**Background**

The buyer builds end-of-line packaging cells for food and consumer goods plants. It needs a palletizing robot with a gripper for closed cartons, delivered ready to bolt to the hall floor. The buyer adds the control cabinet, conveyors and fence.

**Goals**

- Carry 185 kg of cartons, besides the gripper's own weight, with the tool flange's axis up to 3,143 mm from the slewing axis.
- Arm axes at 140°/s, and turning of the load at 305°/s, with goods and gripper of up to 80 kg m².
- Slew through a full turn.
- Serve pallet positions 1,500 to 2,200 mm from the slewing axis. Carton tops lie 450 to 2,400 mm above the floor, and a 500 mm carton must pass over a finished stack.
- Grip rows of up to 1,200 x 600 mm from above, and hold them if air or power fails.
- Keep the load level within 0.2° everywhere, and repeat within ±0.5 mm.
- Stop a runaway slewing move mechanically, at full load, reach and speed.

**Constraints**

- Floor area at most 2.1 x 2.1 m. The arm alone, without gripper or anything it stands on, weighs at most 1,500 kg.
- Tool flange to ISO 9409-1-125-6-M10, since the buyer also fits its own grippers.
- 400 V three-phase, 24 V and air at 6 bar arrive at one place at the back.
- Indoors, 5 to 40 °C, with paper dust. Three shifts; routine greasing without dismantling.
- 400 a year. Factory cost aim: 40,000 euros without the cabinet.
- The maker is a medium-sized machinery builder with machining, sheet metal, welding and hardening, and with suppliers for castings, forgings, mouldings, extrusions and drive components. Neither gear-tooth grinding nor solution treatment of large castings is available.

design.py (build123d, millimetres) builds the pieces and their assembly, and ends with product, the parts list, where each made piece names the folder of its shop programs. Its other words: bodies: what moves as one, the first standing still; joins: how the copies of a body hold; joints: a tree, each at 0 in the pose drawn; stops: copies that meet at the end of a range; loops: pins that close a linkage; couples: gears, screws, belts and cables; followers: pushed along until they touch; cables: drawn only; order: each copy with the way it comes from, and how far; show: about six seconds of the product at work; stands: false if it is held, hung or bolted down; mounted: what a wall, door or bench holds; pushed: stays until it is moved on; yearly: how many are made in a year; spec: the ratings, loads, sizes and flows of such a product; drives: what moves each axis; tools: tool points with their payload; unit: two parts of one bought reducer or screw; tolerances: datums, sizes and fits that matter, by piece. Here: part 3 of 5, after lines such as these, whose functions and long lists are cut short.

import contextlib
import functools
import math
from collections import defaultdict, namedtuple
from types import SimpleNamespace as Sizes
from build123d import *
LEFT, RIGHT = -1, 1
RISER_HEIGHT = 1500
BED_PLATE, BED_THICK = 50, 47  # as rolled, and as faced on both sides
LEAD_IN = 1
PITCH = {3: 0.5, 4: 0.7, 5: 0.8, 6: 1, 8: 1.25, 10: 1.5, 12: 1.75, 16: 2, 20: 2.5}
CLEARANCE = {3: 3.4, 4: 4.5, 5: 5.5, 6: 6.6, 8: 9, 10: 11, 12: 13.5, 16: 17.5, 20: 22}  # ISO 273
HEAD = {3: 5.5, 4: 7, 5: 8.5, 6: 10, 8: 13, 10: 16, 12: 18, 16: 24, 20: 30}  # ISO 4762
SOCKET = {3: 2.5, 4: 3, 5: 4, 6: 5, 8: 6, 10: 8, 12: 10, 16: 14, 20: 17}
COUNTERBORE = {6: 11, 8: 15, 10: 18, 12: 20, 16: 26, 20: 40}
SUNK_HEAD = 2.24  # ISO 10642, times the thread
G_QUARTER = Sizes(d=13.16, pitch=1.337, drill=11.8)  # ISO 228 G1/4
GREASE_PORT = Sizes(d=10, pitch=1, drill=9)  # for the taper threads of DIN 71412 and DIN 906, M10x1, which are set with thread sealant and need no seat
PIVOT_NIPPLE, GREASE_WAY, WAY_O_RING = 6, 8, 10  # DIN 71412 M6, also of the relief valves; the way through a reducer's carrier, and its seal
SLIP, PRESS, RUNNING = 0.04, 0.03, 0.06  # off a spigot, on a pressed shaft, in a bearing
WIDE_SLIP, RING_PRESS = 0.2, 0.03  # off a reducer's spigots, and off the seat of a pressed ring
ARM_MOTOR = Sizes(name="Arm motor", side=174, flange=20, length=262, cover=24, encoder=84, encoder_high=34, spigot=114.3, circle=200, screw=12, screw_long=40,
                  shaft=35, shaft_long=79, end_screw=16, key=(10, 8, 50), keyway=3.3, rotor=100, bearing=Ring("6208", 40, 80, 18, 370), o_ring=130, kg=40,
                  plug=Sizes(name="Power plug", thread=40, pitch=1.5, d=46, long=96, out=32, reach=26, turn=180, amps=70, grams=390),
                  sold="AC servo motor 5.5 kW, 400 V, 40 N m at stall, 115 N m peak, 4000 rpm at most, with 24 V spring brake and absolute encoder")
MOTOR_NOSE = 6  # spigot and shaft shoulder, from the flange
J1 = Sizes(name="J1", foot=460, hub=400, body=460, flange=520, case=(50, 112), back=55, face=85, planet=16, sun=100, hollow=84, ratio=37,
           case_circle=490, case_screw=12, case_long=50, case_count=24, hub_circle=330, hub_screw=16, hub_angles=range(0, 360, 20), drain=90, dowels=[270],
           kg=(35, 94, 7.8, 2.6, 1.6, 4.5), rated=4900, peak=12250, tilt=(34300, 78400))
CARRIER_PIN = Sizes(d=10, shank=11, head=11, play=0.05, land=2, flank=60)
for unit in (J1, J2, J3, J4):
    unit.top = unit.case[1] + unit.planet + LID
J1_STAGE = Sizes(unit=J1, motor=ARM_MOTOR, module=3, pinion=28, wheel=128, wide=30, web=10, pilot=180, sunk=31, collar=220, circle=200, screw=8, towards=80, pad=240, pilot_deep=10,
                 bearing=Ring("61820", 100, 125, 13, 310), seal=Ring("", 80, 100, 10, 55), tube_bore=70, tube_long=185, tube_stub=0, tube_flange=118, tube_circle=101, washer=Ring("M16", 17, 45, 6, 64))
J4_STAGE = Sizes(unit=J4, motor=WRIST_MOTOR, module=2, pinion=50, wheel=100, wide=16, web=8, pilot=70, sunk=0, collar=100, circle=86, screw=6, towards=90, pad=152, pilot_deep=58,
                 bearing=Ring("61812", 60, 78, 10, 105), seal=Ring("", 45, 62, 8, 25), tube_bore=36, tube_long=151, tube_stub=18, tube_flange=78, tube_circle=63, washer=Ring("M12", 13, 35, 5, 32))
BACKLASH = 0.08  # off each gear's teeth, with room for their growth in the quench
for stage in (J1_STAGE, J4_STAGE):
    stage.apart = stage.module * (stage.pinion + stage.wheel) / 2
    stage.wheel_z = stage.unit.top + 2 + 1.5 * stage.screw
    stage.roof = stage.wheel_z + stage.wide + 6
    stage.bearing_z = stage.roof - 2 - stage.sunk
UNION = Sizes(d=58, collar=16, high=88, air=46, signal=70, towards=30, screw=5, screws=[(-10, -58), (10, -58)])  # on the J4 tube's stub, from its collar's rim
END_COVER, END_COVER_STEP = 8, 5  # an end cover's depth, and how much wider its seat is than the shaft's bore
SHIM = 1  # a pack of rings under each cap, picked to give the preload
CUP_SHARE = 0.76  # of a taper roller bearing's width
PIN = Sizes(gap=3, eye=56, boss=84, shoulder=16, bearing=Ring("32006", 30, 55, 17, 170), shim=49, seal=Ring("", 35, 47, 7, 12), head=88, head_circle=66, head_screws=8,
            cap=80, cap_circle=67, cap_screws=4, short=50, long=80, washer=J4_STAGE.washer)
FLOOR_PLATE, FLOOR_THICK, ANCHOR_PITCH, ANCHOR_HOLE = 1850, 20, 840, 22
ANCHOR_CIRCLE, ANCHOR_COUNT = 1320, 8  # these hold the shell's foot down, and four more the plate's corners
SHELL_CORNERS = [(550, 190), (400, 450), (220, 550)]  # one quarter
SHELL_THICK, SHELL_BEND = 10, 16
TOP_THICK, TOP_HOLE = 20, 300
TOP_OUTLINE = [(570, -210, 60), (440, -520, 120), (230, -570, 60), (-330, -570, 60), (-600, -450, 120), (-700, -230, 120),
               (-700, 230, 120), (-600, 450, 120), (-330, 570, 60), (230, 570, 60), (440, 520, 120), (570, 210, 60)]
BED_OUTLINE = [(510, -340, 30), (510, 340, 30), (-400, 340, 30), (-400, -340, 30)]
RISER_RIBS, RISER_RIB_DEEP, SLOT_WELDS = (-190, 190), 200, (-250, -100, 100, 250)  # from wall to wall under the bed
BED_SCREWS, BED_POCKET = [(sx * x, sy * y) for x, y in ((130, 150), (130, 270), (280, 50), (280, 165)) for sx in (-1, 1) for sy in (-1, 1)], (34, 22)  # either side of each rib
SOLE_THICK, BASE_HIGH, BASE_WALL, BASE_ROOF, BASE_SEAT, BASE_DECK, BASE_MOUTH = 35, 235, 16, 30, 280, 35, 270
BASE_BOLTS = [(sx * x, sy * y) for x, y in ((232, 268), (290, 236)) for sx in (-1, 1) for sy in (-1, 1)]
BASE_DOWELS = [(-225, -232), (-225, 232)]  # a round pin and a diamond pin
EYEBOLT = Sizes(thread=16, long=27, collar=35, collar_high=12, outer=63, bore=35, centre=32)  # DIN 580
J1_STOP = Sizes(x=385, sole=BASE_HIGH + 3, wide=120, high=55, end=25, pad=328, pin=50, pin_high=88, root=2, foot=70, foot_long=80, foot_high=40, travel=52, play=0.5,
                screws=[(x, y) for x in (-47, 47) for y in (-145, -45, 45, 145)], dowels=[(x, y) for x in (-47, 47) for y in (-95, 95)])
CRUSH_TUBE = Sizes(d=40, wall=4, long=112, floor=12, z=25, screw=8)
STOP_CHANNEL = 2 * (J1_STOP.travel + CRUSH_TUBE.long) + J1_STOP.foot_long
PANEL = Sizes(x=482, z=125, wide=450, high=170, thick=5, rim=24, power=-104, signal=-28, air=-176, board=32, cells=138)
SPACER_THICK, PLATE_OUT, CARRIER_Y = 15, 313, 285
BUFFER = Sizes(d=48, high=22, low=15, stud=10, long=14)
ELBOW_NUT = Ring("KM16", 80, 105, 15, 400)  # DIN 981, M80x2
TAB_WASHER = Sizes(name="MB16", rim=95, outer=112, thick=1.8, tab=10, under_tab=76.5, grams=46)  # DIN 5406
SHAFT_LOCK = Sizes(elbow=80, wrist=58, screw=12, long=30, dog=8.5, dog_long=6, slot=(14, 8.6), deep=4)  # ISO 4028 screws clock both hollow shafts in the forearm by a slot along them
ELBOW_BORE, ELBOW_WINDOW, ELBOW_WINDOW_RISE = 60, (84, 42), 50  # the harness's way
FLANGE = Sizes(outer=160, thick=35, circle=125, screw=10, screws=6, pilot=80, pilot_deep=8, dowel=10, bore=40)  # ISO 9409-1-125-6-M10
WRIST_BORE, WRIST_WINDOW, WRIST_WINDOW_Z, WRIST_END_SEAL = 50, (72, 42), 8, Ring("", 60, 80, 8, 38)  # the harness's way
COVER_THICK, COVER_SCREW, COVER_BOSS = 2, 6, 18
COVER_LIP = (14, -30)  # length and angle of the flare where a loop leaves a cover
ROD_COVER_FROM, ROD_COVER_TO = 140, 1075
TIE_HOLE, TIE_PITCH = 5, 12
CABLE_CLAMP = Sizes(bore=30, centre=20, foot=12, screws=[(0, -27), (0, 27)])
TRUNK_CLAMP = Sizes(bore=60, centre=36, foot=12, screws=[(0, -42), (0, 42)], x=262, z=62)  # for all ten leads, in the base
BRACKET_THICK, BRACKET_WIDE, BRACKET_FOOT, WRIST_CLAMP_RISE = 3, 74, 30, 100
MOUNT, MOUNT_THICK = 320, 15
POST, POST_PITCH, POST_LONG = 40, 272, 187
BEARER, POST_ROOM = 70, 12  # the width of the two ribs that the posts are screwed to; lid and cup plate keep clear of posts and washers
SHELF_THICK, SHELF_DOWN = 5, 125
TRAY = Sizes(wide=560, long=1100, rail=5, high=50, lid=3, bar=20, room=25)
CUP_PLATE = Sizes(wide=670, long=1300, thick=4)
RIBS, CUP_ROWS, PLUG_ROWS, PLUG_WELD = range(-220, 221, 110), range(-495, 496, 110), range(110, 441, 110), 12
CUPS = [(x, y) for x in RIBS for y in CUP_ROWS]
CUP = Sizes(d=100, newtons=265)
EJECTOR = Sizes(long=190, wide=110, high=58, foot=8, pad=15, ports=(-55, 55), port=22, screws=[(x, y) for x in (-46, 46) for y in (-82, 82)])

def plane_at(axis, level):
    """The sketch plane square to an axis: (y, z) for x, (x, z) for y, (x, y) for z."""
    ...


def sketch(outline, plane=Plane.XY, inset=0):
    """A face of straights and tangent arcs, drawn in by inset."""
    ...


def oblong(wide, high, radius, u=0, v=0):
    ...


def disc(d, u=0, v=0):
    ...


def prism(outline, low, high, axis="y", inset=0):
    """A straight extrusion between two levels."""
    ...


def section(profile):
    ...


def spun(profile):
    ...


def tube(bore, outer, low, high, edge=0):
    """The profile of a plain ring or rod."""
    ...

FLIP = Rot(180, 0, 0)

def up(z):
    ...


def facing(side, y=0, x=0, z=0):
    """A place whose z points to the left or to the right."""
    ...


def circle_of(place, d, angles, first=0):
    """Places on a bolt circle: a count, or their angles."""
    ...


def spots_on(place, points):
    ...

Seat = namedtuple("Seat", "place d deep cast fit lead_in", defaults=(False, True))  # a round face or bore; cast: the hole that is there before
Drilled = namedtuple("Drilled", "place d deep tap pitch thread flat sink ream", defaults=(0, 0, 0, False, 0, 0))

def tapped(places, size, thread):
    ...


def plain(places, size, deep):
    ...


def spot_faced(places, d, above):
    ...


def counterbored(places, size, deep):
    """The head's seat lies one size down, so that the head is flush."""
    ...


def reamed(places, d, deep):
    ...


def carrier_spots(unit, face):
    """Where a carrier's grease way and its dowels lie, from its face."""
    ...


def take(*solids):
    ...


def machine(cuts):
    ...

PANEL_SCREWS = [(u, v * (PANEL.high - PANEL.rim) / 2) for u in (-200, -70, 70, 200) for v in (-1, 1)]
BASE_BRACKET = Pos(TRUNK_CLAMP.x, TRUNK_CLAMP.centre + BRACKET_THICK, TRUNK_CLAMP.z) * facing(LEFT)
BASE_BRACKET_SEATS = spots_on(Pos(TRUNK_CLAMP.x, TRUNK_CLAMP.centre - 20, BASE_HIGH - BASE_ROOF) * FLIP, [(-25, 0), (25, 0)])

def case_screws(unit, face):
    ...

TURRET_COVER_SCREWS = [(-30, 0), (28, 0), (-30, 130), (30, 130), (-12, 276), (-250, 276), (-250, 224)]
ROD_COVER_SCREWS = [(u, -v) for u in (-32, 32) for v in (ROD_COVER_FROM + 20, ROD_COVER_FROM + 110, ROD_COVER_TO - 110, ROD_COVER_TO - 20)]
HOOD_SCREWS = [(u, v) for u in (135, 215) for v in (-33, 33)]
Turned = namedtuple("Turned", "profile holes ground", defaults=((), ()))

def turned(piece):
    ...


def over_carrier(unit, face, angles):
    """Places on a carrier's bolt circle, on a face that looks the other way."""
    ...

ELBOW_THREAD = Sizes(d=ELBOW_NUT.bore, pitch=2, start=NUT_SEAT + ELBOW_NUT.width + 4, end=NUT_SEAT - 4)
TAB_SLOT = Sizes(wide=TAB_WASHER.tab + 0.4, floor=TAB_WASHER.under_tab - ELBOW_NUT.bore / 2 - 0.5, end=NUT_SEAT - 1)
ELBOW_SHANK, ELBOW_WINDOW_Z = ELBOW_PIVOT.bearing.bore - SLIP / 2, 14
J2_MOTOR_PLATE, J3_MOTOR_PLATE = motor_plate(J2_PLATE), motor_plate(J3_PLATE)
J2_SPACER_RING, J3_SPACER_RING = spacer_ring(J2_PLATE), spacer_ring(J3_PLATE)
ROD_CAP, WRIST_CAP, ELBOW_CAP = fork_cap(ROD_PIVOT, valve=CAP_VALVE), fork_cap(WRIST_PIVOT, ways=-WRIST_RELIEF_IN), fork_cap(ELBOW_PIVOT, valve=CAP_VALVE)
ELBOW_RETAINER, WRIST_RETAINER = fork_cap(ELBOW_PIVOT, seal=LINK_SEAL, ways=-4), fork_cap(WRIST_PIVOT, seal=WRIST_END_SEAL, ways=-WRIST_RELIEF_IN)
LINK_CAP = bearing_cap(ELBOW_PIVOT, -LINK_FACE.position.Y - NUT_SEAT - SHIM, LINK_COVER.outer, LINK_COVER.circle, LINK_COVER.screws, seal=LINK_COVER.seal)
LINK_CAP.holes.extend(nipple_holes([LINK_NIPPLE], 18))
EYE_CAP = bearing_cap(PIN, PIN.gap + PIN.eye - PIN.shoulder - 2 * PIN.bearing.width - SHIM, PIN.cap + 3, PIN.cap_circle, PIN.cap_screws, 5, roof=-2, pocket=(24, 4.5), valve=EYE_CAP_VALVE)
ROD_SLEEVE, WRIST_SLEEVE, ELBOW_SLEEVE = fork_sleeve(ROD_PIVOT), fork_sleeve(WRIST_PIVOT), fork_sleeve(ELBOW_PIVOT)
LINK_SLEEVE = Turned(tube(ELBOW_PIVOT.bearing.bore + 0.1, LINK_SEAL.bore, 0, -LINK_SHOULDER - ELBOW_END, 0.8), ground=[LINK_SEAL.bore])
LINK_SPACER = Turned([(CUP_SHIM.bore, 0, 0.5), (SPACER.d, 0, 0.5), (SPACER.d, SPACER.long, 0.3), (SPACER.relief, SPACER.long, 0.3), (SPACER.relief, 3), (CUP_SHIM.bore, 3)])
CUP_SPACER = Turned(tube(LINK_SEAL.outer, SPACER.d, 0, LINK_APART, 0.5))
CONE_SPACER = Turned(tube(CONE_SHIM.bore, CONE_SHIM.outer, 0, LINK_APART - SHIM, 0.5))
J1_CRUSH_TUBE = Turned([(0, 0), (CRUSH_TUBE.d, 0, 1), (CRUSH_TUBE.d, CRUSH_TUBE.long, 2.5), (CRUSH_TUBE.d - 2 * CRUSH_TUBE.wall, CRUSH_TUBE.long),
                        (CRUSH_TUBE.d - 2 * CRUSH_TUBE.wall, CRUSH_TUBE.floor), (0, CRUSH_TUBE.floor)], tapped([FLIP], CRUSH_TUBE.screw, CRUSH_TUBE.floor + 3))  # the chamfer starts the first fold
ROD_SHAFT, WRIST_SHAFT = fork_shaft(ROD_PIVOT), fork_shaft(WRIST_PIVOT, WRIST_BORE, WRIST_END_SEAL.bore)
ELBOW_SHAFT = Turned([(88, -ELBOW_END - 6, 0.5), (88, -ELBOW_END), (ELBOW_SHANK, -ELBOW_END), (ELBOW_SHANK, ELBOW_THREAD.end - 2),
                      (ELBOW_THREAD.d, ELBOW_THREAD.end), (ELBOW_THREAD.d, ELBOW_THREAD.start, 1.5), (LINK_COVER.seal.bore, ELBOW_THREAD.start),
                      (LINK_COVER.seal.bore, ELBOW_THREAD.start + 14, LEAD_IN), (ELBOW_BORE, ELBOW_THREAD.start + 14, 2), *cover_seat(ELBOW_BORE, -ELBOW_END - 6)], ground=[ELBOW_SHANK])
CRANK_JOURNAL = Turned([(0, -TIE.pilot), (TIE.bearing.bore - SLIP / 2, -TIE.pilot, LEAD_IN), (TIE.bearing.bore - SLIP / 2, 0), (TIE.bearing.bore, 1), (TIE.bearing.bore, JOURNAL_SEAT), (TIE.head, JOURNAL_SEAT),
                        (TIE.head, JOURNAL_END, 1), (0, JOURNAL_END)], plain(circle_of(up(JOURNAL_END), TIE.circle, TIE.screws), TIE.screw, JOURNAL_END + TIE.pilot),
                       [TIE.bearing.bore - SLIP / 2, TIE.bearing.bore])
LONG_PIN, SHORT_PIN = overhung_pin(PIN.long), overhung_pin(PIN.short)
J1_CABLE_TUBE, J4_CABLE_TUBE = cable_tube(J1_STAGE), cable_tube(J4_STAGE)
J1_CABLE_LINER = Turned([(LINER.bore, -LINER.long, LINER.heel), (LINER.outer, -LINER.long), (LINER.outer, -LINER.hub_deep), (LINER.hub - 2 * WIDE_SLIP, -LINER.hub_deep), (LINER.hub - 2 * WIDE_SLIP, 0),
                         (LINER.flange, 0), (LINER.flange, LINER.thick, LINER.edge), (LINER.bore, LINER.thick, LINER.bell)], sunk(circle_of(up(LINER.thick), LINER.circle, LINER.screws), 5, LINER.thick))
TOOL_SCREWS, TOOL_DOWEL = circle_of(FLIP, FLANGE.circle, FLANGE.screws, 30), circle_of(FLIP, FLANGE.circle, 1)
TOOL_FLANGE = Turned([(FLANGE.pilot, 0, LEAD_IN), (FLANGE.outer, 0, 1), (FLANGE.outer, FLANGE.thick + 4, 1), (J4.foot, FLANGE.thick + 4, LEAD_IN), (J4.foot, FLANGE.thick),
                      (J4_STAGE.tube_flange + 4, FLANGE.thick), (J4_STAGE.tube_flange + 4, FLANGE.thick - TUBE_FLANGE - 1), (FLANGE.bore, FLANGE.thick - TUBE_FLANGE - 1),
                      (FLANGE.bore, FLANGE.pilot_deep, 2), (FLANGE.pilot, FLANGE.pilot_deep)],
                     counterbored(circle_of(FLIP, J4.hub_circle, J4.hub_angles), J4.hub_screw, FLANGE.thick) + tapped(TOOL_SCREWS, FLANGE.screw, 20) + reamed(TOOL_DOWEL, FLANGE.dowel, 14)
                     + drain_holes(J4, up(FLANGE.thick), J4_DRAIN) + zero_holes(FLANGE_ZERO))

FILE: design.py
PILOT_BUSH = Turned([(FLANGE.bore, -MOUNT_THICK, 2), (59.6, -MOUNT_THICK, LEAD_IN), (59.6, 0), (FLANGE.pilot - SLIP, 0), (FLANGE.pilot - SLIP, FLANGE.pilot_deep - 0.2, LEAD_IN),
                     (FLANGE.bore, FLANGE.pilot_deep - 0.2, 1)])


def make_j2_motor_plate():
    return turned(J2_MOTOR_PLATE)


def make_j3_motor_plate():
    return turned(J3_MOTOR_PLATE)


def make_j2_spacer_ring():
    return turned(J2_SPACER_RING)


def make_j3_spacer_ring():
    return turned(J3_SPACER_RING)


def make_rod_cap():
    return turned(ROD_CAP)


def make_wrist_cap():
    return turned(WRIST_CAP)


def make_elbow_cap():
    return turned(ELBOW_CAP)


def make_elbow_retainer():
    return turned(ELBOW_RETAINER)


def make_wrist_retainer():
    return turned(WRIST_RETAINER)


def make_link_cap():
    return turned(LINK_CAP)


def make_eye_cap():
    return turned(EYE_CAP)


def make_rod_sleeve():
    return turned(ROD_SLEEVE)


def make_wrist_sleeve():
    return turned(WRIST_SLEEVE)


def make_elbow_sleeve():
    return turned(ELBOW_SLEEVE)


def make_link_sleeve():
    return turned(LINK_SLEEVE)


def make_link_spacer():
    return turned(LINK_SPACER)


def make_cup_spacer():
    return turned(CUP_SPACER)


def make_cone_spacer():
    return turned(CONE_SPACER)


def make_crank_journal():
    return turned(CRANK_JOURNAL)


def make_j1_crush_tube():
    return turned(J1_CRUSH_TUBE)


def make_rod_shaft():
    return turned(ROD_SHAFT)


def make_long_pin():
    return turned(LONG_PIN)


def make_short_pin():
    return turned(SHORT_PIN)


def make_j1_cable_tube():
    return turned(J1_CABLE_TUBE)


def make_j1_cable_liner():
    """The corners of its profile are rounded, not chamfered."""
    with BuildPart() as liner:
        revolve(sketch([(d / 2, z, sum(radius)) for d, z, *radius in J1_CABLE_LINER.profile], Plane.XZ), Axis.Z)
        machine(J1_CABLE_LINER.holes)
    return liner.part


def make_j4_cable_tube():
    return turned(J4_CABLE_TUBE)


def make_tool_flange():
    return turned(TOOL_FLANGE)


def make_pilot_bush():
    return turned(PILOT_BUSH)


def flare_level(d, bore):
    """A window opens out at 45 degrees from the middle of the shaft's wall."""
    return round((d + bore) / 4)


def hollow_shaft(piece, window, z, lock):
    d, bore = round(min(piece.ground)), min(corner[0] for corner in piece.profile)
    with BuildPart() as shaft:
        revolve(section(piece.profile), Axis.Z)
        with BuildSketch(Plane.XZ):
            with Locations((0, z)):
                SlotOverall(*window, rotation=90)
        extrude(amount=-d, mode=Mode.SUBTRACT)
        with BuildSketch(plane_at("y", flare_level(d, bore))):
            with Locations((0, z)):
                SlotOverall(*window, rotation=90)
        extrude(amount=-10, taper=-45, mode=Mode.SUBTRACT)
        with BuildSketch(plane_at("y", SHAFT_LOCK.deep - d / 2)):
            with Locations((0, lock)):
                SlotOverall(*SHAFT_LOCK.slot, rotation=90)
        extrude(amount=SHAFT_LOCK.deep + 1, mode=Mode.SUBTRACT)
        machine(piece.holes)
    return shaft.part


def make_elbow_shaft():
    with BuildPart() as shaft:
        add(hollow_shaft(ELBOW_SHAFT, ELBOW_WINDOW, ELBOW_WINDOW_Z, -SHAFT_LOCK.elbow))
        with BuildSketch(Plane.XZ.offset(-TAB_SLOT.floor)):
            SlotCenterPoint((0, ELBOW_THREAD.start), (0, TAB_SLOT.end), TAB_SLOT.wide)
        extrude(amount=-TAB_SLOT.wide, mode=Mode.SUBTRACT)
    return shaft.part


def make_wrist_shaft():
    return hollow_shaft(WRIST_SHAFT, WRIST_WINDOW, WRIST_WINDOW_Z, SHAFT_LOCK.wrist)


# ================================================================ milled pieces
STOP_SLOT, CHANNEL_CORNER = (STOP_CHANNEL + 8, J1_STOP.pin + 2 * J1_STOP.root), 11
CRUSH_TUBE_SEATS = [facing(-side, side * STOP_CHANNEL / 2, z=CRUSH_TUBE.z) for side in (LEFT, RIGHT)]
CRUSH_TUBE_SCREWS = [seat * up(-J1_STOP.end) * FLIP for seat in CRUSH_TUBE_SEATS]
STOP_BLOCK_HOLES = counterbored(spots_on(up(J1_STOP.high), J1_STOP.screws), 12, J1_STOP.high) + plain(CRUSH_TUBE_SCREWS, CRUSH_TUBE.screw, J1_STOP.end)
STOP_BLOCK_DOWELS = reamed(spots_on(up(J1_STOP.high), J1_STOP.dowels), 16, J1_STOP.high + 2)  # right through, so that block and base are reamed together


def make_j1_stop_block():
    with BuildPart() as block:
        Box(J1_STOP.wide, STOP_CHANNEL + 2 * J1_STOP.end, J1_STOP.high, align=(Align.CENTER, Align.CENTER, Align.MIN))
        with BuildSketch():
            RectangleRounded(J1_STOP.foot + J1_STOP.play, STOP_CHANNEL, CHANNEL_CORNER)
        extrude(amount=J1_STOP.foot_high + J1_STOP.play, mode=Mode.SUBTRACT)
        with BuildSketch(Plane.XY.offset(J1_STOP.foot_high)):
            SlotOverall(*STOP_SLOT, rotation=90)
        extrude(amount=J1_STOP.high, mode=Mode.SUBTRACT)
        machine(STOP_BLOCK_HOLES + STOP_BLOCK_DOWELS)
    return block.part


def make_j1_stop_pin():
    with BuildPart() as pin:
        Box(J1_STOP.foot, J1_STOP.foot_long, J1_STOP.foot_high, align=(Align.CENTER, Align.CENTER, Align.MIN))
        Cylinder(J1_STOP.pin / 2, J1_STOP.pin_high, align=(Align.CENTER, Align.CENTER, Align.MIN))
        fillet(pin.edges(Select.NEW), J1_STOP.root)
    return pin.part


# ================================================================ gears
# The flanks reach 20 m/s for a moment. They are case-hardened, the pinion's a little harder than the wheel's: peak torque presses them with
# 930 to 1090 MPa, load factors included, of the 1500 that they endure. With no gear grinder at hand they are finish-hobbed before the quench,
# and polished after it
PINION_HRC, WHEEL_HRC, CASE_SHARE = 61, 58, 0.2  # the case's depth, in modules
PRESSURE_ANGLE = 20


def tooth_gaps(module, teeth):
    """What the hob takes from the blank; a tooth stands on +x."""
    pitch, angle = module * teeth / 2, math.radians(PRESSURE_ANGLE)
    base, root, tip = pitch * math.cos(angle), pitch - 1.25 * module, pitch + 1.1 * module

    def flank(radius, side):
        rolled = math.acos(min(base / radius, 1))
        half = (math.pi * module - 2 * BACKLASH) / (4 * pitch) + math.tan(angle) - angle - math.tan(rolled) + rolled
        return Vector(radius, 0).rotate(Axis.Z, math.degrees(half if side == 0 else math.tau / teeth - half))

    radii = [max(base, root) + (tip - max(base, root)) * k / 4 for k in range(5)]
    edges = [Edge.make_spline([flank(r, side) for r in radii]) for side in (0, 1)] + [Edge.make_line(flank(r, 0), flank(r, 1)) for r in (root, tip)]
    edges += [Edge.make_line(flank(root, side), flank(base, side)) for side in (0, 1) if root < base]
    gap = Face(Wire.combine(edges)[0])
    return [gap.rotate(Axis.Z, 360 * k / teeth) for k in range(teeth)]


def pinion_blank(stage):
    """z = 0 is the toothed end; the hub stands against the motor shaft's shoulder."""
    bore, long, wide, tip = stage.motor.shaft, stage.pad - MOTOR_NOSE - stage.wheel_z + 2, stage.wide + 4, stage.module * (stage.pinion + 2)
    return Turned([(bore, 0, 0.5), (tip, 0, 1), (tip, wide, 1), (bore + 24, wide), (bore + 24, long, 1), (bore, long, 0.5)])


def wheel_blank(stage):
    bore, tip = stage.pilot, stage.module * (stage.wheel + 2)
    rim = tip - 14 * stage.module
    return Turned([(bore, 0, LEAD_IN), (tip, 0, 1), (tip, stage.wide, 1), (rim, stage.wide, 1), (rim, stage.web, 1.5), (bore, stage.web)],
                  plain(circle_of(up(stage.web), stage.circle, 6), stage.screw, stage.web))


def gear(blank, module, teeth, wide, motor=None):
    with BuildPart() as wheel:
        revolve(section(blank.profile), Axis.Z)
        extrude(Sketch(tooth_gaps(module, teeth)), wide, dir=(0, 0, 1), mode=Mode.SUBTRACT)
        machine(blank.holes)
        if motor:  # DIN 6885 keyway
            Box(motor.shaft / 2 + motor.keyway, motor.key[0], 4 * motor.shaft_long, align=(Align.MIN, Align.CENTER, Align.CENTER), mode=Mode.SUBTRACT)
    return wheel.part


def pinion(stage):
    return gear(pinion_blank(stage), stage.module, stage.pinion, stage.wide + 4, stage.motor)


def centre_gear(stage):
    return gear(wheel_blank(stage), stage.module, stage.wheel, stage.wide)


def make_j1_pinion():
    return pinion(J1_STAGE)


def make_j4_pinion():
    return pinion(J4_STAGE)


def make_j1_centre_gear():
    return centre_gear(J1_STAGE)


def make_j4_centre_gear():
    return centre_gear(J4_STAGE)


# ================================================================ sheet and plate
# The web lies on z = 0. A fold turns up from the web's edge a to b (down, if its angle is negative), round a radius of one thickness; its leaf is drawn along that edge and out from the bend.
Sheet = namedtuple("Sheet", "thick outline cutouts holes folds", defaults=((), (), ()))
Fold = namedtuple("Fold", "a b angle leaf")


def fold(a, b, long, angle=90, before=0, after=0):
    wide = math.dist(a, b)
    return Fold(a, b, angle, [(0, 0), (wide, 0), (wide + after, long), (-before, long)])


def screw_holes(points, size):
    return [disc(CLEARANCE[size], u, v) for u, v in points]


def sheet(piece):
    inner, outer = piece.thick, 2 * piece.thick
    with BuildPart() as part:
        extrude(sketch(piece.outline), piece.thick, dir=(0, 0, 1))
        for bend in piece.folds:
            along = (Vector(bend.b) - Vector(bend.a)).normalized()
            out, hinge = along.cross(Vector(0, 0, 1)), Axis((*bend.a, outer), -along) if bend.angle > 0 else Axis((*bend.a, -inner), along)
            revolve(Face(Wire.make_polygon([(*bend.a, 0), (*bend.b, 0), (*bend.b, outer - inner), (*bend.a, outer - inner)])), hinge, abs(bend.angle))
            leaf = Face(Wire.make_polygon([Vector(bend.a) + along * u + out * v for u, v in bend.leaf]))
            add(Solid.extrude(leaf, (0, 0, piece.thick)).rotate(hinge, abs(bend.angle)))
        for cutout in piece.cutouts:
            extrude(sketch(cutout), piece.thick, dir=(0, 0, 1), mode=Mode.SUBTRACT)
        machine(piece.holes)
    return part.part


# ---- riser
ANCHORS = [(i * ANCHOR_PITCH, j * ANCHOR_PITCH) for i in (-1, 1) for j in (-1, 1)]
ANCHORS += [(spot.position.X, spot.position.Y) for spot in circle_of(up(0), ANCHOR_CIRCLE, ANCHOR_COUNT, 180 / ANCHOR_COUNT)]
RISER_FLOOR_PLATE = Sheet(FLOOR_THICK, oblong(FLOOR_PLATE, FLOOR_PLATE, 15), [disc(ANCHOR_HOLE, *at) for at in ANCHORS])
RISER_TOP = Sheet(TOP_THICK, TOP_OUTLINE, [disc(TOP_HOLE)] + [oblong(30, 90, 14, x + side * 15, y) for x, side in zip(RISER_RIBS, (-1, 1)) for y in SLOT_WELDS],
                  tapped(spots_on(up(TOP_THICK), BED_SCREWS), 20, TOP_THICK + 5))
RISER_RIB = Sheet(TOP_THICK, oblong(2 * (SHELL_CORNERS[-1][1] - SHELL_THICK), RISER_RIB_DEEP, 12))
BED_THREADS = [hole._replace(deep=BED_THICK + 1) for hole in tapped(spots_on(up(BED_THICK), BASE_BOLTS), 20, 32)]
RISER_BED = Sheet(BED_THICK, BED_OUTLINE, [disc(TOP_HOLE)], BED_THREADS + reamed(spots_on(up(BED_THICK), BASE_DOWELS), 16, 20) + plain(spots_on(up(BED_THICK), BED_SCREWS), 20, BED_THICK))
BED_POCKETS = [Seat(place, *BED_POCKET, CLEARANCE[20]) for place in spots_on(up(BED_THICK), BED_SCREWS)]
SHELL_HIGH = RISER_HEIGHT - FLOOR_THICK - TOP_THICK
SHELL_QUARTER = [(SHELL_CORNERS[0][0], 0), *SHELL_CORNERS]
SHELL_LINE = SHELL_QUARTER + [(-x, y) for x, y in reversed(SHELL_QUARTER)]


def make_riser_shell():
    corners = [(x, y, SHELL_BEND + SHELL_THICK) for x, y in SHELL_LINE[1:-1]]
    outline = corners + [(-x, -y, r) for x, y, r in corners]
    with BuildPart() as shell:
        extrude(sketch(outline), SHELL_HIGH, dir=(0, 0, 1))
        extrude(sketch(outline, inset=SHELL_THICK), SHELL_HIGH, dir=(0, 0, 1), mode=Mode.SUBTRACT)
        split(bisect_by=Plane.ZX)
    return shell.part


# ---- cable covers; the cables run along the x of each clamp
TURRET_COVER_CLAMPS = [Pos(0, 45) * Rot(0, 0, 90), Pos(-222, 250)]
ROD_COVER_CLAMPS = [Pos(0, -v) * Rot(0, 0, 90) for v in (ROD_COVER_FROM + 65, ROD_COVER_TO - 65)]
HOOD_CLAMPS, HOOD_WINDOW = [Pos(175, 0)], oblong(36, 42, 3, 204)


def cover_holes(screws, clamps):
    return screw_holes(screws + [tuple(p.position)[:2] for clamp in clamps for p in spots_on(clamp, CABLE_CLAMP.screws)], COVER_SCREW)


def tie_holes(*levels):
    """Rows of four, for cable ties."""
    return [disc(TIE_HOLE, (k - 1.5) * TIE_PITCH, v) for v in levels for k in range(4)]


TURRET_CABLE_COVER = Sheet(COVER_THICK, [(44, -20, 0), (44, 252, 0), (4, 292, 0), (-270, 292, 0), (-270, 215, 0), (-44, 215, 6), (-44, -20, 0)],
                           cover_holes(TURRET_COVER_SCREWS, TURRET_COVER_CLAMPS) + tie_holes(112),
                           folds=[fold((-40, -20), (40, -20), *COVER_LIP),
                                  fold((44, -20), (44, 252), 44), fold((4, 292), (-270, 292), 44), fold((-270, 215), (-205, 215), 44), fold((-44, 160), (-44, -20), 44)])


def rod_cover():
    """A channel, wider at both ends round its posts."""
    a, d = -ROD_COVER_TO, -ROD_COVER_FROM
    b, c = a + 130, d - 130
    right = [(45, a), (45, b), (25, b + 20), (25, c - 20), (45, c), (45, d)]
    rim = right + [(-u, v) for u, v in reversed(right)]
    lips = [fold((-41, a), (41, a), *COVER_LIP), fold((41, d), (-41, d), *COVER_LIP)]
    return Sheet(COVER_THICK, [(u, v, 0) for u, v in rim], cover_holes(ROD_COVER_SCREWS, ROD_COVER_CLAMPS) + tie_holes(a + 88, d - 88), folds=lips + [fold(p, q, 37) for p, q in zip(rim[::2], rim[1::2])])


ROD_CABLE_COVER = rod_cover()
ELBOW_HOOD = Sheet(COVER_THICK, [(235, -47, 0), (235, 47, 0), (-6, 47, 0), (-10, 43, 0), (-10, -43, 0), (-6, -47, 0)], cover_holes(HOOD_SCREWS, HOOD_CLAMPS) + [HOOD_WINDOW],
                   folds=[fold((235, -43), (235, 43), *COVER_LIP), fold((-6, -47), (235, -47), 70, before=74), fold((235, 47), (-6, 47), 70, after=74), fold((-10, 43), (-10, -43), 100, 45)])

# ---- brackets of the cable clamps in the base and on the wrist
BRACKET_TOP = BASE_HIGH - BASE_ROOF - TRUNK_CLAMP.z - 2 * BRACKET_THICK
BRACKET_EDGE = [(side * BRACKET_WIDE / 2, BRACKET_TOP) for side in (1, -1)]
BASE_CABLE_BRACKET = Sheet(BRACKET_THICK, [(-14, -54, 6), (14, -54, 6), (BRACKET_WIDE / 2, 60, 6), *[(*at, 0) for at in BRACKET_EDGE], (-BRACKET_WIDE / 2, 60, 6)], screw_holes(TRUNK_CLAMP.screws, COVER_SCREW),
                           plain([BASE_BRACKET.inverse() * seat * FLIP for seat in BASE_BRACKET_SEATS], COVER_SCREW, BRACKET_THICK), [fold(*BRACKET_EDGE, BRACKET_FOOT)])
WRIST_BRACKET_CLAMP = Pos(-WRIST_CLAMP_RISE, 0) * Rot(0, 0, 90)
WRIST_CABLE_BRACKET = Sheet(BRACKET_THICK, [(11, -BRACKET_WIDE / 2, 6), (11, BRACKET_WIDE / 2, 6), (-30, BRACKET_WIDE / 2, 6), (-WRIST_CLAMP_RISE - 38, 14, 6), (-WRIST_CLAMP_RISE - 38, -14, 6), (-30, -BRACKET_WIDE / 2, 6)],
                            cover_holes(CABLE_CLAMP.screws, [WRIST_BRACKET_CLAMP]))

# ---- connector panel
CONNECTOR = Sizes(cutout=(35, 86), screws=[(u, v) for u in (-16, 16) for v in (-51.5, 51.5)], foot=(43, 113), deep=28, grip=50, frame=20, aside=0)  # bulkhead housing, size 16 B of EN 175301-801
POWER_CONNECTOR = Sizes(cutout=(74, 86), screws=[(u, v) for u in (-32.5, 32.5) for v in (-55, 55)], foot=(82, 124), deep=28, grip=50, frame=44, aside=11)  # size 32 B; its frame grips two rows
CELL_BOX = Sizes(cutout=(78, 78), screws=[(u, v) for u in (-32, 32) for v in (-48, 48)], foot=(88, 108), deep=66, cell=(33, 61))  # four IEC R20 cells
BOARD = Sizes(wide=50, high=70, thick=1.6, standoff=10, plug=14, pitch=2.5, screws=[(u, v) for u in (-20, 20) for v in (-30, 30)])
AIR_INLET, EARTH_SCREW = (PANEL.air, 35), (PANEL.air, -20)
PANEL_UNITS = [(POWER_CONNECTOR, PANEL.power), (CONNECTOR, PANEL.signal), (CELL_BOX, PANEL.cells)]
CONNECTOR_PANEL = Sheet(PANEL.thick, oblong(PANEL.wide, PANEL.high, 10),
                        [*screw_holes(PANEL_SCREWS, COVER_SCREW), disc(20.5, *AIR_INLET),
                         *[oblong(*unit.cutout, 2, at) for unit, at in PANEL_UNITS]],
                        tapped(spots_on(up(PANEL.thick), [(at + u, v) for unit, at in PANEL_UNITS for u, v in unit.screws]), 4, PANEL.thick + 2)
                        + tapped(spots_on(up(PANEL.thick), [EARTH_SCREW]), 5, PANEL.thick + 2) + plain(spots_on(Pos(PANEL.board, 0, PANEL.thick), BOARD.screws), 3, PANEL.thick))


def make_backup_board():
    with BuildPart() as board:
        with BuildSketch():
            Rectangle(BOARD.wide, BOARD.high)
            with Locations(*BOARD.screws):
                Circle(3.2 / 2, mode=Mode.SUBTRACT)
        extrude(amount=BOARD.thick)
    return board.part


# ---- vacuum tool: cup plate, rails and lid close a vacuum chamber; three ribs and two bearers prop it and carry the cups.
# The posts are screwed to the bearers, so no weld lies between the robot's flange and these; seams round the screws keep the chamber tight.
POSTS = [(i * POST_PITCH / 2, j * POST_PITCH / 2) for i in (-1, 1) for j in (-1, 1)]
TRAY_INSIDE = TRAY.wide - 2 * TRAY.rail
TOOL_MOUNT = Sheet(MOUNT_THICK, oblong(MOUNT, MOUNT, 12), [disc(60)],
                   plain(TOOL_SCREWS, FLANGE.screw, MOUNT_THICK) + plain(spots_on(FLIP, POSTS), 12, MOUNT_THICK) + reamed(circle_of(up(MOUNT_THICK), FLANGE.circle, 1), FLANGE.dowel, 9))
TOOL_BRACE = Sheet(SHELF_THICK, oblong(MOUNT + 8, MOUNT + 8, 12), [oblong(POST_PITCH - 20, POST_PITCH - 20, 50), *[disc(POST + 0.4, *at) for at in POSTS]])
EJECTOR_PORTS = [disc(EJECTOR.port, 0, y) for y in EJECTOR.ports]
TOOL_LID = Sheet(TRAY.lid, oblong(TRAY_INSIDE, TRAY.long - 2 * TRAY.rail, 1),
                 [disc(EJECTOR.port, x) for x in EJECTOR.ports] + [disc(POST + POST_ROOM, *at) for at in POSTS]
                 + [disc(PLUG_WELD, x, side * y) for x in RIBS for y in PLUG_ROWS for side in (LEFT, RIGHT) if math.dist((abs(x), y), POSTS[-1]) > POST])
EJECTOR_PAD = Sheet(EJECTOR.pad, oblong(EJECTOR.wide, EJECTOR.long, 6), EJECTOR_PORTS, tapped(spots_on(up(EJECTOR.pad), EJECTOR.screws), 6, 9.5))
TOOL_CUP_PLATE = Sheet(CUP_PLATE.thick, oblong(CUP_PLATE.wide, CUP_PLATE.long, 8), [disc(PIN.washer.outer + POST_ROOM, *at) for at in POSTS],
                       [Drilled(p, G_QUARTER.drill, CUP_PLATE.thick + 7, G_QUARTER.d, G_QUARTER.pitch, CUP_PLATE.thick + 3) for p in spots_on(FLIP, CUPS)])
TOOL_POST = Turned(tube(0, POST, 0, POST_LONG, 0.5), tapped([FLIP, up(POST_LONG)], 12, 28))
BEARER_OUT = (BEARER - TRAY.bar) / 2  # from its row of cups to its middle
BEARER_SCREWS = plain([Pos(side * POST_PITCH / 2, RIBS[-2] + BEARER_OUT - POST_PITCH / 2, TRAY.room / 2) for side in (-1, 1)], 12, TRAY.room)


def rib_threads(y=0):
    return [Drilled(Pos(x, y, -TRAY.room / 2) * FLIP, G_QUARTER.drill, TRAY.room + 1, G_QUARTER.d, G_QUARTER.pitch, 8) for x in CUP_ROWS]


def rib_air_ways(wide):
    return [Drilled(facing(RIGHT, wide / 2, x, 3), 8, TRAY.bar + 1) for x in CUP_ROWS] + [Drilled(facing(RIGHT, wide / 2, x + CUP_ROWS.step / 2), 12, wide + 1) for x in CUP_ROWS[:-1]]


def make_riser_floor_plate():
    return sheet(RISER_FLOOR_PLATE)


def make_riser_top():
    return sheet(RISER_TOP)


def make_riser_rib():
    return sheet(RISER_RIB)


def make_riser_bed():
    with BuildPart() as bed:
        add(sheet(RISER_BED))
        machine(BED_POCKETS)
    return bed.part


def make_turret_cable_cover():
    return sheet(TURRET_CABLE_COVER)


def make_rod_cable_cover():
    return sheet(ROD_CABLE_COVER)


def make_elbow_hood():
    return sheet(ELBOW_HOOD)


def make_base_cable_bracket():
    return sheet(BASE_CABLE_BRACKET)


def make_wrist_cable_bracket():
    return sheet(WRIST_CABLE_BRACKET)


def make_connector_panel():
    return sheet(CONNECTOR_PANEL)


def make_tool_mount():
    return sheet(TOOL_MOUNT)


def make_tool_brace():
    return sheet(TOOL_BRACE)


def make_tool_lid():
    return sheet(TOOL_LID)


def make_ejector_pad():
    return sheet(EJECTOR_PAD)


def make_tool_cup_plate():
    return sheet(TOOL_CUP_PLATE)


def flat_bar(long, wide, high, holes=()):
    with BuildPart() as bar:
        Box(long, wide, high)
        machine(holes)
    return bar.part


def make_tool_side_rail():
    return flat_bar(TRAY.long, TRAY.rail, TRAY.high)


def make_tool_end_rail():
    return flat_bar(TRAY_INSIDE, TRAY.rail, TRAY.high)


def make_tool_rib():
    return flat_bar(TRAY.long - 2 * TRAY.rail, TRAY.bar, TRAY.room, rib_air_ways(TRAY.bar) + rib_threads())


def make_tool_bearer():
    return flat_bar(TRAY.long - 2 * TRAY.rail, BEARER, TRAY.room, rib_air_ways(BEARER) + rib_threads(BEARER_OUT) + BEARER_SCREWS)


def make_tool_post():
    return turned(TOOL_POST)


# ================================================================ bought parts
def thread(d, start, end, male=False, pitch=None):
    return {"male": male, "d": d, "pitch": pitch or PITCH[d], "from": list(start), "to": list(end)}


def threads_of(holes):
    return [thread(h.tap, h.place.position, (h.place * up(-h.thread)).position, pitch=h.pitch) for h in holes if h.tap]


def polygon_bar(flats, sides, low, high):
    corner = flats / 2 / math.cos(math.pi / sides)
    return prism([(corner * math.cos(a), corner * math.sin(a), 0) for a in (math.tau * (k + 0.5) / sides for k in range(sides))], low, high, "z")


def round_part(profile, *cuts):
    with BuildPart() as part:
        revolve(section(profile), Axis.Z)
        if cuts:
            take(*cuts)
    return part.part

def make_cap_screw(size, long):
    return round_part([(0, -long), (size, -long, min(0.6, size / 8)), (size, 0), (HEAD[size], 0), (HEAD[size], size, size / 11), (0, size)], polygon_bar(SOCKET[size], 6, 0.45 * size, size))


def make_hexagon_bolt(size, long, flats, head):
    return hexagon_part([(0, -long), (size, -long, 0.6), (size, 0), (0, 0)], flats, 0, head)


def make_sunk_screw(size, long):
    head = SUNK_HEAD * size
    return round_part([(0, -long), (size, -long, size / 10), (size, (size - head) / 2), (head, 0), (0, 0)], polygon_bar(SOCKET[size] - 1, 6, -0.4 * size, 0))


def make_dowel(d, long):
    return round_part(tube(0, d, 0, long, d / 10))


def make_diamond_pin():
    """Its upper half is relieved along y, the line to the round pin."""
    flanks = [Rot(0, 0, angle) * prism(oblong(20, 6, 0, v=9.5), 20, 41, "z") for angle in (-40, 40, 140, 220)]
    return round_part([(0, 0), (16 + PRESS, 0, 1.6), (16 + PRESS, 19), (16, 20), (16, 40, 1.6), (0, 40)], *flanks, *[prism(oblong(20, 6, 0, v=side * 10), 20, 41, "z") for side in (LEFT, RIGHT)])


def make_carrier_pin():
    """Its head stands on z = 0, and is relieved along x, the radius of the carrier's spigot."""
    pin, across, flank = CARRIER_PIN, CARRIER_PIN.d - CARRIER_PIN.play, math.radians(CARRIER_PIN.flank)
    flat = across / 2 * math.cos(flank - math.asin(pin.land / across))
    flanks = [Rot(0, 0, half + side * pin.flank) * prism(oblong(2 * pin.d, pin.d, 0, v=flat + pin.d / 2), 0, pin.head + 1, "z") for half in (0, 180) for side in (LEFT, RIGHT)]
    return round_part([(0, -pin.shank), (pin.d + PRESS, -pin.shank, LEAD_IN), (pin.d + PRESS, -1), (across, 0), (across, pin.head, LEAD_IN), (0, pin.head)], *flanks)


def make_lock_screw():
    """z = 0 is the shoulder behind its dog."""
    lock, top = SHAFT_LOCK, SHAFT_LOCK.long - SHAFT_LOCK.dog_long
    return round_part([(0, -lock.dog_long), (lock.dog, -lock.dog_long, 0.4), (lock.dog, 0), (lock.screw, 0, 1), (lock.screw, top, 1), (0, top)], polygon_bar(6, 6, top - 8, top))


def make_tab_washer():
    """Its inner tab lies on +y, and the outer one there is bent into a slot of the nut."""
    washer, slot = TAB_WASHER, ELBOW_NUT.outer / 2 - 3
    with BuildPart() as part:
        with BuildSketch():
            Circle(washer.rim / 2)
            with PolarLocations(washer.rim / 2, 18, 90 + 360 / 19, 360 * 18 / 19):
                Rectangle(washer.outer - washer.rim, 7)
            Circle(ELBOW_NUT.bore / 2 + 0.1, mode=Mode.SUBTRACT)
            with Locations((0, washer.under_tab - ELBOW_NUT.bore / 2)):
                Rectangle(washer.tab, 6, align=(Align.CENTER, Align.MIN))
            with Locations((0, slot)):
                Rectangle(7, 8, align=(Align.CENTER, Align.MAX))
        extrude(amount=washer.thick)
        add(prism(oblong(7, washer.thick, 0, v=slot + washer.thick / 2), 0, 7, "z"))
    return part.part


def make_washer(ring):
    return round_part(tube(ring.bore, ring.outer, 0, ring.width))


def make_shim(pivot):
    return round_part(tube(pivot.shim, pivot.bearing.outer - 0.2, 0, SHIM))


def make_o_ring(bore, cord):
    with BuildPart() as ring:
        Torus((bore + cord) / 2, cord / 2)
    return ring.part


def between(ring, share):
    """A diameter between a ring's bore and its outside."""
    return ring.bore + share * (ring.outer - ring.bore)


def make_bearing_cup(ring):
    """The outer ring of a taper roller bearing, with its back on z = 0."""
    return round_part([(between(ring, 0.62), 0), (ring.outer, 0, 1), (ring.outer, CUP_SHARE * ring.width), (between(ring, 0.86), CUP_SHARE * ring.width)])


def make_bearing_cone(ring):
    """The inner ring, with the envelope of its rollers."""
    w, race = ring.width, lambda share: between(ring, 0.62 + 0.24 * share / CUP_SHARE) - RUNNING
    return round_part([(ring.bore, 0, 0.5), (between(ring, 0.32), 0), (between(ring, 0.32), 0.14 * w), (race(0.14), 0.14 * w), (race(0.82), 0.82 * w),
                       (between(ring, 0.5), 0.86 * w), (between(ring, 0.5), w), (ring.bore, w, 1)])


def make_ball_ring(ring, inner):
    """The inner ring carries the envelope of the balls, which runs in the outer ring's groove."""
    play, w, rim = RUNNING * inner, ring.width, ring.bore if inner else ring.outer
    land, groove, low, high = between(ring, 0.5) - play, between(ring, 0.8) - play, w / 4 + play / 2, 3 * w / 4 - play / 2
    return round_part([(rim, 0, 0.5), (land, 0, 0.5), (land, low), (groove, low), (groove, high), (land, high), (land, w, 0.5), (rim, w, 0.5)])


def make_shaft_seal(ring):
    """The air side lies on z = 0."""
    lip = [(0.2, 0), (0.93, 0), (1, 0.1), (1, 0.9), (0.93, 1), (0.74, 1), (0.74, 0.28), (0.34, 0.28), (0.34, 0.95), (0.2, 0.95), (0, 0.76), (0, 0.68), (0.2, 0.28)]
    return round_part([(between(ring, share), ring.width * high) for share, high in lip])


def make_end_cover(bore):
    """Shuts the bore of a hollow shaft off from a bearing's grease."""
    d = bore + END_COVER_STEP
    return round_part([(0, 0), (d, 0, 0.5), (d, END_COVER, 0.8), (d - 5, END_COVER), (d - 5, 2), (0, 2)])


def make_elbow_nut():
    with BuildPart() as nut:
        revolve(section(tube(ELBOW_NUT.bore, ELBOW_NUT.outer, 0, ELBOW_NUT.width, 1)), Axis.Z)
        with PolarLocations(ELBOW_NUT.outer / 2, 4):
            Box(7, 8, 2 * ELBOW_NUT.width, mode=Mode.SUBTRACT)
    return nut.part


def make_key(motor):
    wide, high, long = motor.key
    with BuildPart() as key:
        with BuildSketch():
            SlotOverall(long, wide)
        extrude(amount=high)
    return key.part


def key_place(motor):
    _, high, long = motor.key
    return Pos(motor.shaft / 2 + 3 - high, 0, 5 + long / 2 - motor.shaft_long) * Rot(0, 90, 0)


CORD, GROOVE_DEEP, GROOVE_WIDE = 3, 2.4, 4  # O-rings and their grooves


def face_groove(bore):
    return spun(tube(bore + CORD - GROOVE_WIDE, bore + CORD + GROOVE_WIDE, 0, GROOVE_DEEP))


# ---- servo motors: the flange lies on z = 0, the shaft points down, and the sockets stand on +x
SIGNAL_SOCKET, POWER_THREAD = Sizes(d=12, long=8, reach=42), 12


def motor_levels(motor):
    """Where the winding's room starts and ends, and where the brake's starts."""
    brake = round(0.85 * motor.length)
    return 4 + motor.bearing.width, brake - motor.bearing.width, brake


def power_elbow(motor):
    """The corner of the angled socket; its mouth looks along z."""
    return Pos(motor.side / 2 + motor.plug.out, 0, motor.length - 30) * Rot(motor.plug.turn, 0, 0)


def power_socket(motor):
    return power_elbow(motor) * up(motor.plug.reach)


def encoder_socket(motor):
    return Pos(motor.encoder / 2 + 6, 0, motor.length + motor.cover + 13) * Rot(0, 90, 0)


def socket_thread(place, d=SIGNAL_SOCKET.d, long=SIGNAL_SOCKET.long, pitch=1):
    return [thread(d, place.position, (place * up(long)).position, True, pitch)]


def shaft_end_hole(motor):
    return tapped([up(-motor.shaft_long) * FLIP], motor.end_screw, 26)


def make_motor_housing(motor):
    (front, rear, brake), plug = motor_levels(motor), motor.plug
    with BuildPart() as housing:
        with BuildSketch():
            RectangleRounded(motor.side, motor.side, 14)
            with PolarLocations(motor.circle / 2, 4, 45):
                Circle(CLEARANCE[motor.screw] / 2, mode=Mode.SUBTRACT)
        extrude(amount=motor.flange)
        add([polygon_bar(motor.side, 8, motor.flange, motor.length), spun(tube(0, motor.spigot - SLIP, 1 - MOTOR_NOSE, 4, LEAD_IN))])
        add(Pos(power_elbow(motor).position) * prism(oblong(plug.d, plug.d, 5), -plug.out - 2, 0, "x"))
        add(power_elbow(motor) * spun([(0, -plug.d / 2 - 1), (plug.d + 2, -plug.d / 2 - 1, 4), (plug.d + 2, plug.reach), (plug.thread, plug.reach),
                                       (plug.thread, plug.reach + POWER_THREAD), (0, plug.reach + POWER_THREAD)]))
        take(face_groove(motor.o_ring), spun([(0, -MOTOR_NOSE), (motor.bearing.bore + 1, -MOTOR_NOSE), (motor.bearing.bore + 1, 4), (motor.bearing.outer, 4), (motor.bearing.outer, front),
                                              (motor.side - 20, front), (motor.side - 20, rear), (motor.bearing.outer, rear), (motor.bearing.outer, brake),
                                              (motor.side - 30, brake), (motor.side - 30, motor.length), (0, motor.length)]))
    return housing.part


def make_motor_stator(motor):
    front, rear, _ = motor_levels(motor)
    bore, outer, head = motor.rotor + 1.5, motor.side - 20, motor.flange
    return round_part([(bore + 6, front + 3), (outer - 12, front + 3, 4), (outer - 12, front + head), (outer, front + head), (outer, rear - head), (outer - 12, rear - head),
                       (outer - 12, rear - 3, 4), (bore + 6, rear - 3), (bore, rear - head), (bore, front + head)])


def make_motor_rotor(motor):
    """Shaft, magnets, brake disc and code disc."""
    front, rear, brake = motor_levels(motor)
    code = motor.length + motor.cover + 5
    with BuildPart() as rotor:
        for d, low, high in ((motor.shaft - SLIP / 2, -motor.shaft_long, 0), (motor.bearing.bore - RUNNING, -MOTOR_NOSE, brake + 14), (motor.rotor, front + motor.flange, rear - motor.flange),
                             (motor.side - 56, brake + 4, brake + 8), (12, brake, code + 3), (motor.encoder - 30, code, code + 2)):
            revolve(section(tube(0, d, low, high, 0.5)), Axis.Z)
        take(key_place(motor) * make_key(motor))
        machine(shaft_end_hole(motor))
    return rotor.part


def make_motor_brake(motor):
    low, bore, outer = motor_levels(motor)[2], motor.bearing.bore + 8, motor.side - 30
    return round_part([(bore, low), (outer, low), (outer, motor.length), (bore, motor.length), (bore, low + 8.2), (outer - 20, low + 8.2), (outer - 20, low + 3.8), (bore, low + 3.8)])


def motor_screws(z, circle, size):
    """The heads of four of the motor's own screws."""
    return [p * (spun(tube(0, HEAD[size], -1, size, 0.4)) - polygon_bar(SOCKET[size], 6, size / 2, size)) for p in circle_of(up(z), circle, 4, 45)]


def make_motor_cover(motor):
    top, circle = motor.length + motor.cover, motor.side - motor.cover - 8
    with BuildPart() as cover:
        add(polygon_bar(motor.side, 8, motor.length, top))
        chamfer(cover.edges().group_by(Axis.Z)[-1], motor.cover / 3)
        Cylinder(7, 3 * motor.length, mode=Mode.SUBTRACT)
        machine(spot_faced(circle_of(up(top - 5), circle, 4, 45), 11, 5))
        add(motor_screws(top - 5, circle, 5))
    return cover.part


def make_motor_encoder(motor):
    """The eight-sided cap, with the encoder's own board over the code disc."""
    low = motor.length + motor.cover
    high, inner = low + motor.encoder_high, motor.encoder - 10
    with BuildPart() as encoder:
        add(polygon_bar(motor.encoder, 8, low, high))
        chamfer(encoder.edges().group_by(Axis.Z)[-1], 3)
        add([Rot(0, 0, angle) * prism(oblong(motor.encoder + 20, 12, 5), low, low + 4, "z") for angle in (-45, 45)])
        add(motor_screws(low + 4, motor.encoder + 10, 4))
        take(spun([(0, low), (inner, low), (inner, low + 10), (16, low + 10), (16, low + 12), (inner, low + 12), (inner, high - 3), (0, high - 3)]))
        with Locations(encoder_socket(motor)):
            Box(22, 0.6 * motor.encoder, 10, align=(Align.CENTER, Align.CENTER, Align.MAX))
            Cylinder(SIGNAL_SOCKET.d / 2, 2 * SIGNAL_SOCKET.long)
    return encoder.part


def make_power_plug(plug):
    """Straight, so that it goes through the hollow shafts on its cable."""
    return round_part([(plug.thread, 1), (plug.d, 1, 1), (plug.d, 0.4 * plug.long, 1), (plug.d - 3, 0.4 * plug.long), (plug.d - 3, plug.long, 3), (0, plug.long),
                       (0, POWER_THREAD), (plug.thread, POWER_THREAD)])


def make_signal_plug():
    return round_part([(SIGNAL_SOCKET.d, 1), (17, 1, 0.5), (17, 26), (12, SIGNAL_SOCKET.reach), (0, SIGNAL_SOCKET.reach), (0, SIGNAL_SOCKET.long), (SIGNAL_SOCKET.d, SIGNAL_SOCKET.long)])


# ---- cycloidal reducers: the input gear turns three crankshafts, which roll two lobed discs round the pins of the case
RING_PINS, RING_PIN = 40, 6
DRAW_SCREW, DRAW_GRIP = 100, 78  # draws an input gear onto its motor's shaft
MAIN_BEARING = (24, 14)  # its section: across, on the diameter, and along


def reducer_inside(unit):
    low, high = unit.case
    ring = (unit.hub - unit.sun) / 2
    return Sizes(low=round(low + 0.35 * (high - low)), high=round(low + 0.72 * (high - low)), circle=(unit.hub + unit.sun) / 2, planet=ring - 2,
                 post=round(0.36 * ring), crank=round(0.26 * ring), first=unit.drain + 30, nose=unit.sun if unit.hollow else 40)


def carrier_holes(unit, stage=None):
    way, dowels = carrier_spots(unit, up(0))
    return (tapped(over_carrier(unit, FLIP, unit.hub_angles), unit.hub_screw, 2 * unit.hub_screw) + (tapped(circle_of(FLIP, stage.tube_circle, 4), 5, 12) if stage else [])
            + [Drilled(way * FLIP, GREASE_WAY, unit.case[1])] + reamed([p * FLIP for p in dowels], CARRIER_PIN.d, CARRIER_PIN.head))


def collar_holes(stage):
    return tapped(circle_of(up(stage.wheel_z), stage.circle, 6), stage.screw, 1.5 * stage.screw)


def case_o_ring(unit):
    return unit.body - 5


def carrier_o_ring(unit):
    return unit.hollow + 2 if unit.hollow else ARM_MOTOR.o_ring


def make_reducer_case(unit):
    inside, (low, high) = reducer_inside(unit), unit.case
    bore, body, groove = unit.hub + RUNNING, unit.body - WIDE_SLIP, unit.face + 4
    with BuildPart() as case:
        revolve(section([(bore, low), (body, low, 1), (body, unit.back), (unit.flange, unit.back, 1), (unit.flange, unit.face, 1), (body, unit.face), (body, groove),
                         (case_o_ring(unit), groove), (case_o_ring(unit), groove + GROOVE_WIDE), (body, groove + GROOVE_WIDE), (body, high, LEAD_IN), (unit.hub + 10, high),
                         (unit.hub + 10, unit.top, 3), (inside.nose + RUNNING, unit.top), (inside.nose + RUNNING, unit.top - 5), (bore, unit.top - 5)]), Axis.Z)
        with Locations(*circle_of(up((inside.low + inside.high) / 2), unit.hub, RING_PINS, 180 / RING_PINS)):
            Cylinder(RING_PIN / 2, inside.high - inside.low - 2)
        machine(plain(case_screws(unit, up(unit.back) * FLIP), unit.case_screw, unit.face - unit.back) + plain(circle_of(up(unit.top), 0.8 * unit.hub, 4), 16, 4))
    return case.part


def make_reducer_carrier(unit, stage=None):
    inside, (low, high), (deep, wide) = reducer_inside(unit), unit.case, MAIN_BEARING
    bore, seat, foot = unit.sun + RUNNING, unit.hub - deep, unit.foot - (WIDE_SLIP if unit is J1 else SLIP)
    mouth = [(bore, 20), (unit.hollow, 20), (unit.hollow, 0)] if unit.hollow else [(bore, 0)]
    with BuildPart() as carrier:
        revolve(section([*mouth, (foot, 0, LEAD_IN), (foot, low - 3), (unit.hub, low - 2), (unit.hub, inside.low - wide), (seat, inside.low - wide), (seat, inside.low), (bore, inside.low)]), Axis.Z)
        revolve(section([(bore, inside.high), (seat, inside.high), (seat, inside.high + wide), (unit.hub - 4, inside.high + wide), (unit.hub - 4, high), (bore, high)]), Axis.Z)
        with Locations(*circle_of(up((inside.low + inside.high) / 2), inside.circle, 3, inside.first + 60)):
            Cylinder(inside.post / 2, inside.high - inside.low)
        take(*[p * spun(tube(0, inside.crank, inside.low - 4, high)) for p in circle_of(up(0), inside.circle, 3, inside.first)])
        take(face_groove(carrier_o_ring(unit)), carrier_spots(unit, up(0))[0] * face_groove(WAY_O_RING))
        machine(carrier_holes(unit, stage))
    return carrier.part


def make_reducer_bearing(unit):
    return round_part(tube(unit.hub - MAIN_BEARING[0], unit.hub, 0, MAIN_BEARING[1], 1))


def make_reducer_disc(unit):
    inside, lobes = reducer_inside(unit), RING_PINS - 1
    crest = (unit.hub - RING_PIN) / 2 - 0.3
    with BuildPart() as wheel:
        with BuildSketch():
            Circle(crest)
            with PolarLocations(crest + 1, lobes):
                Circle(RING_PIN * 0.7, mode=Mode.SUBTRACT)
            Circle(unit.sun / 2 + 3, mode=Mode.SUBTRACT)
            for d, first in ((inside.crank, 0), (inside.post + 6, 60)):
                with PolarLocations(inside.circle / 2, 3, first):
                    Circle(d / 2, mode=Mode.SUBTRACT)
        extrude(amount=(inside.high - inside.low) / 2 - 1.5)
    return wheel.part


def make_reducer_crankshaft(unit):
    inside, gear_z = reducer_inside(unit), unit.case[1] + 3
    return round_part([(0, inside.low - 4), (inside.crank, inside.low - 4), (inside.crank, gear_z), (inside.planet, gear_z, 1), (inside.planet, gear_z + unit.planet, 1), (0, gear_z + unit.planet)])


def make_reducer_input(unit, stage=None):
    """Hollow, with a collar for the centre gear; or with a keyed socket for the motor's shaft."""
    with BuildPart() as shaft:
        if stage:
            pilot, top, rim = stage.pilot - SLIP, stage.bearing_z + stage.bearing.width, stage.wheel_z + stage.web
            trough = [(pilot, rim, LEAD_IN), (pilot - 16, rim), (pilot - 16, stage.wheel_z), (unit.sun + 10, stage.wheel_z), (unit.sun + 10, stage.bearing_z)]
            revolve(section([(unit.hollow, 22), (unit.sun, 22), (unit.sun, unit.top + 2), (stage.collar, unit.top + 2), (stage.collar, stage.wheel_z), (pilot, stage.wheel_z),
                             *(trough if stage.sunk else [(pilot, stage.bearing_z, LEAD_IN)]), (unit.sun, stage.bearing_z), (unit.sun, top - 1, LEAD_IN), (unit.hollow, top - 1)]), Axis.Z)
            machine(collar_holes(stage))
        else:
            nose, floor, screw = reducer_inside(unit).nose, ARM_MOTOR.shaft_long - PLATE_OUT + CARRIER_Y, ARM_MOTOR.end_screw
            revolve(section([(ARM_MOTOR.shaft, -15, LEAD_IN), (unit.sun, -15), (unit.sun, unit.top - 6, LEAD_IN), (nose, unit.top - 6), (nose, unit.top, LEAD_IN), (COUNTERBORE[screw], unit.top),
                             (COUNTERBORE[screw], floor + DRAW_GRIP), (CLEARANCE[screw], floor + DRAW_GRIP), (CLEARANCE[screw], floor), (ARM_MOTOR.shaft, floor)]), Axis.Z)
            Box(ARM_MOTOR.shaft / 2 + ARM_MOTOR.keyway, ARM_MOTOR.key[0], 2 * floor, align=(Align.MIN, Align.CENTER, Align.CENTER), mode=Mode.SUBTRACT)
    return shaft.part


# ---- fittings
def hexagon_part(profile, flats, low, high, bore=0):
    with BuildPart() as part:
        revolve(section(profile), Axis.Z)
        add(polygon_bar(flats, 6, low, high))
        if bore:
            Cylinder(bore / 2, 200, mode=Mode.SUBTRACT)
    return part.part


def make_buffer(high):
    return round_part([(0, -BUFFER.long), (BUFFER.stud, -BUFFER.long, 1), (BUFFER.stud, 0), (BUFFER.d, 0), (BUFFER.d, high, 3), (0, high)])


def make_grease_nipple(d):
    return hexagon_part([(0, -5.5), (d, -5.5, 0.6), (d, 0), (5, 3), (4.5, 6), (6.5, 8), (4.5, 10.5), (0, 10.5)], d + 1, 0, 3)


def make_relief_valve():
    return hexagon_part([(0, -5.5), (PIVOT_NIPPLE, -5.5, 0.6), (PIVOT_NIPPLE, 5, 0.6), (0, 5)], PIVOT_NIPPLE + 1, 0, 3.5)


def make_eyebolt():
    bolt = EYEBOLT
    with BuildPart() as eye:
        revolve(section([(0, -bolt.long), (bolt.thread, -bolt.long, 1), (bolt.thread, 0), (bolt.collar, 0), (bolt.collar, 6), (bolt.thread, bolt.collar_high), (0, bolt.collar_high)]), Axis.Z)
        with Locations(facing(LEFT, z=bolt.centre)):
            Torus((bolt.outer + bolt.bore) / 4, (bolt.outer - bolt.bore) / 4)
    return eye.part


def make_drain_plug():
    return round_part(tube(0, GREASE_PORT.d, -8, 0, 0.6), polygon_bar(5, 6, -4, 0))  # its taper of 1 in 16 is drawn straight


def make_air_inlet():
    return hexagon_part(tube(0, 20, -24, 18, 1), 24, 0, 6, 12)


def make_air_inlet_nut():
    return hexagon_part(tube(0, 22, 0, 6), 24, 0, 6, 20)


FITTING_HIGH = 26


def make_air_fitting():
    return hexagon_part([(0, -7), (G_QUARTER.d, -7, 0.8), (G_QUARTER.d, 0), (19.8, 0), (19.8, FITTING_HIGH, 1), (0, FITTING_HIGH)], 20, 0, 5.5, 8.5)


def make_cup_stem():
    return hexagon_part([(0, -16), (13, -16), (13, -3), (G_QUARTER.d, -3), (G_QUARTER.d, 9.5, 0.8), (0, 9.5)], 17, -6, 0, 6)


def make_suction_cup():
    outside = [(21, -6), (21, -16), (CUP.d - 8, -29), (CUP.d - 8, -32), (CUP.d / 2, -44), (CUP.d, -60)]
    return round_part(outside + [(d - 8, z) for d, z in reversed(outside)])


EJECTOR_AIR, EJECTOR_SOCKET = Pos(0, -13, EJECTOR.high), Pos(0, 13, EJECTOR.high)
EJECTOR_INLET = [Drilled(EJECTOR_AIR, G_QUARTER.drill, 20, G_QUARTER.d, G_QUARTER.pitch, 11)]


def make_ejector():
    with BuildPart() as ejector:
        extrude(sketch(oblong(EJECTOR.wide, EJECTOR.long, 6)), EJECTOR.foot, dir=(0, 0, 1))
        extrude(sketch(oblong(EJECTOR.wide - 36, EJECTOR.long, 6)), EJECTOR.high, dir=(0, 0, 1))
        add(prism(disc(32, 0, 36), -EJECTOR.long / 2 - 20, EJECTOR.long / 2 + 20))  # silencers
        add(EJECTOR_SOCKET * spun(tube(0, SIGNAL_SOCKET.d, 0, SIGNAL_SOCKET.long)))
        take(prism(disc(10, 0, 36), -EJECTOR.long, EJECTOR.long))
        for y in EJECTOR.ports:
            take(Pos(0, y) * face_groove(EJECTOR.port + 8), prism(disc(EJECTOR.port, 0, y), 0, 36, "z"))
        machine(EJECTOR_INLET + plain(spots_on(up(EJECTOR.foot), EJECTOR.screws), 6, EJECTOR.foot))
    return ejector.part


UNION_AIR, UNION_SOCKET = (Pos(UNION.d / 2 + 2, 0, z) * Rot(0, 90, 0) for z in (UNION.air, UNION.signal))
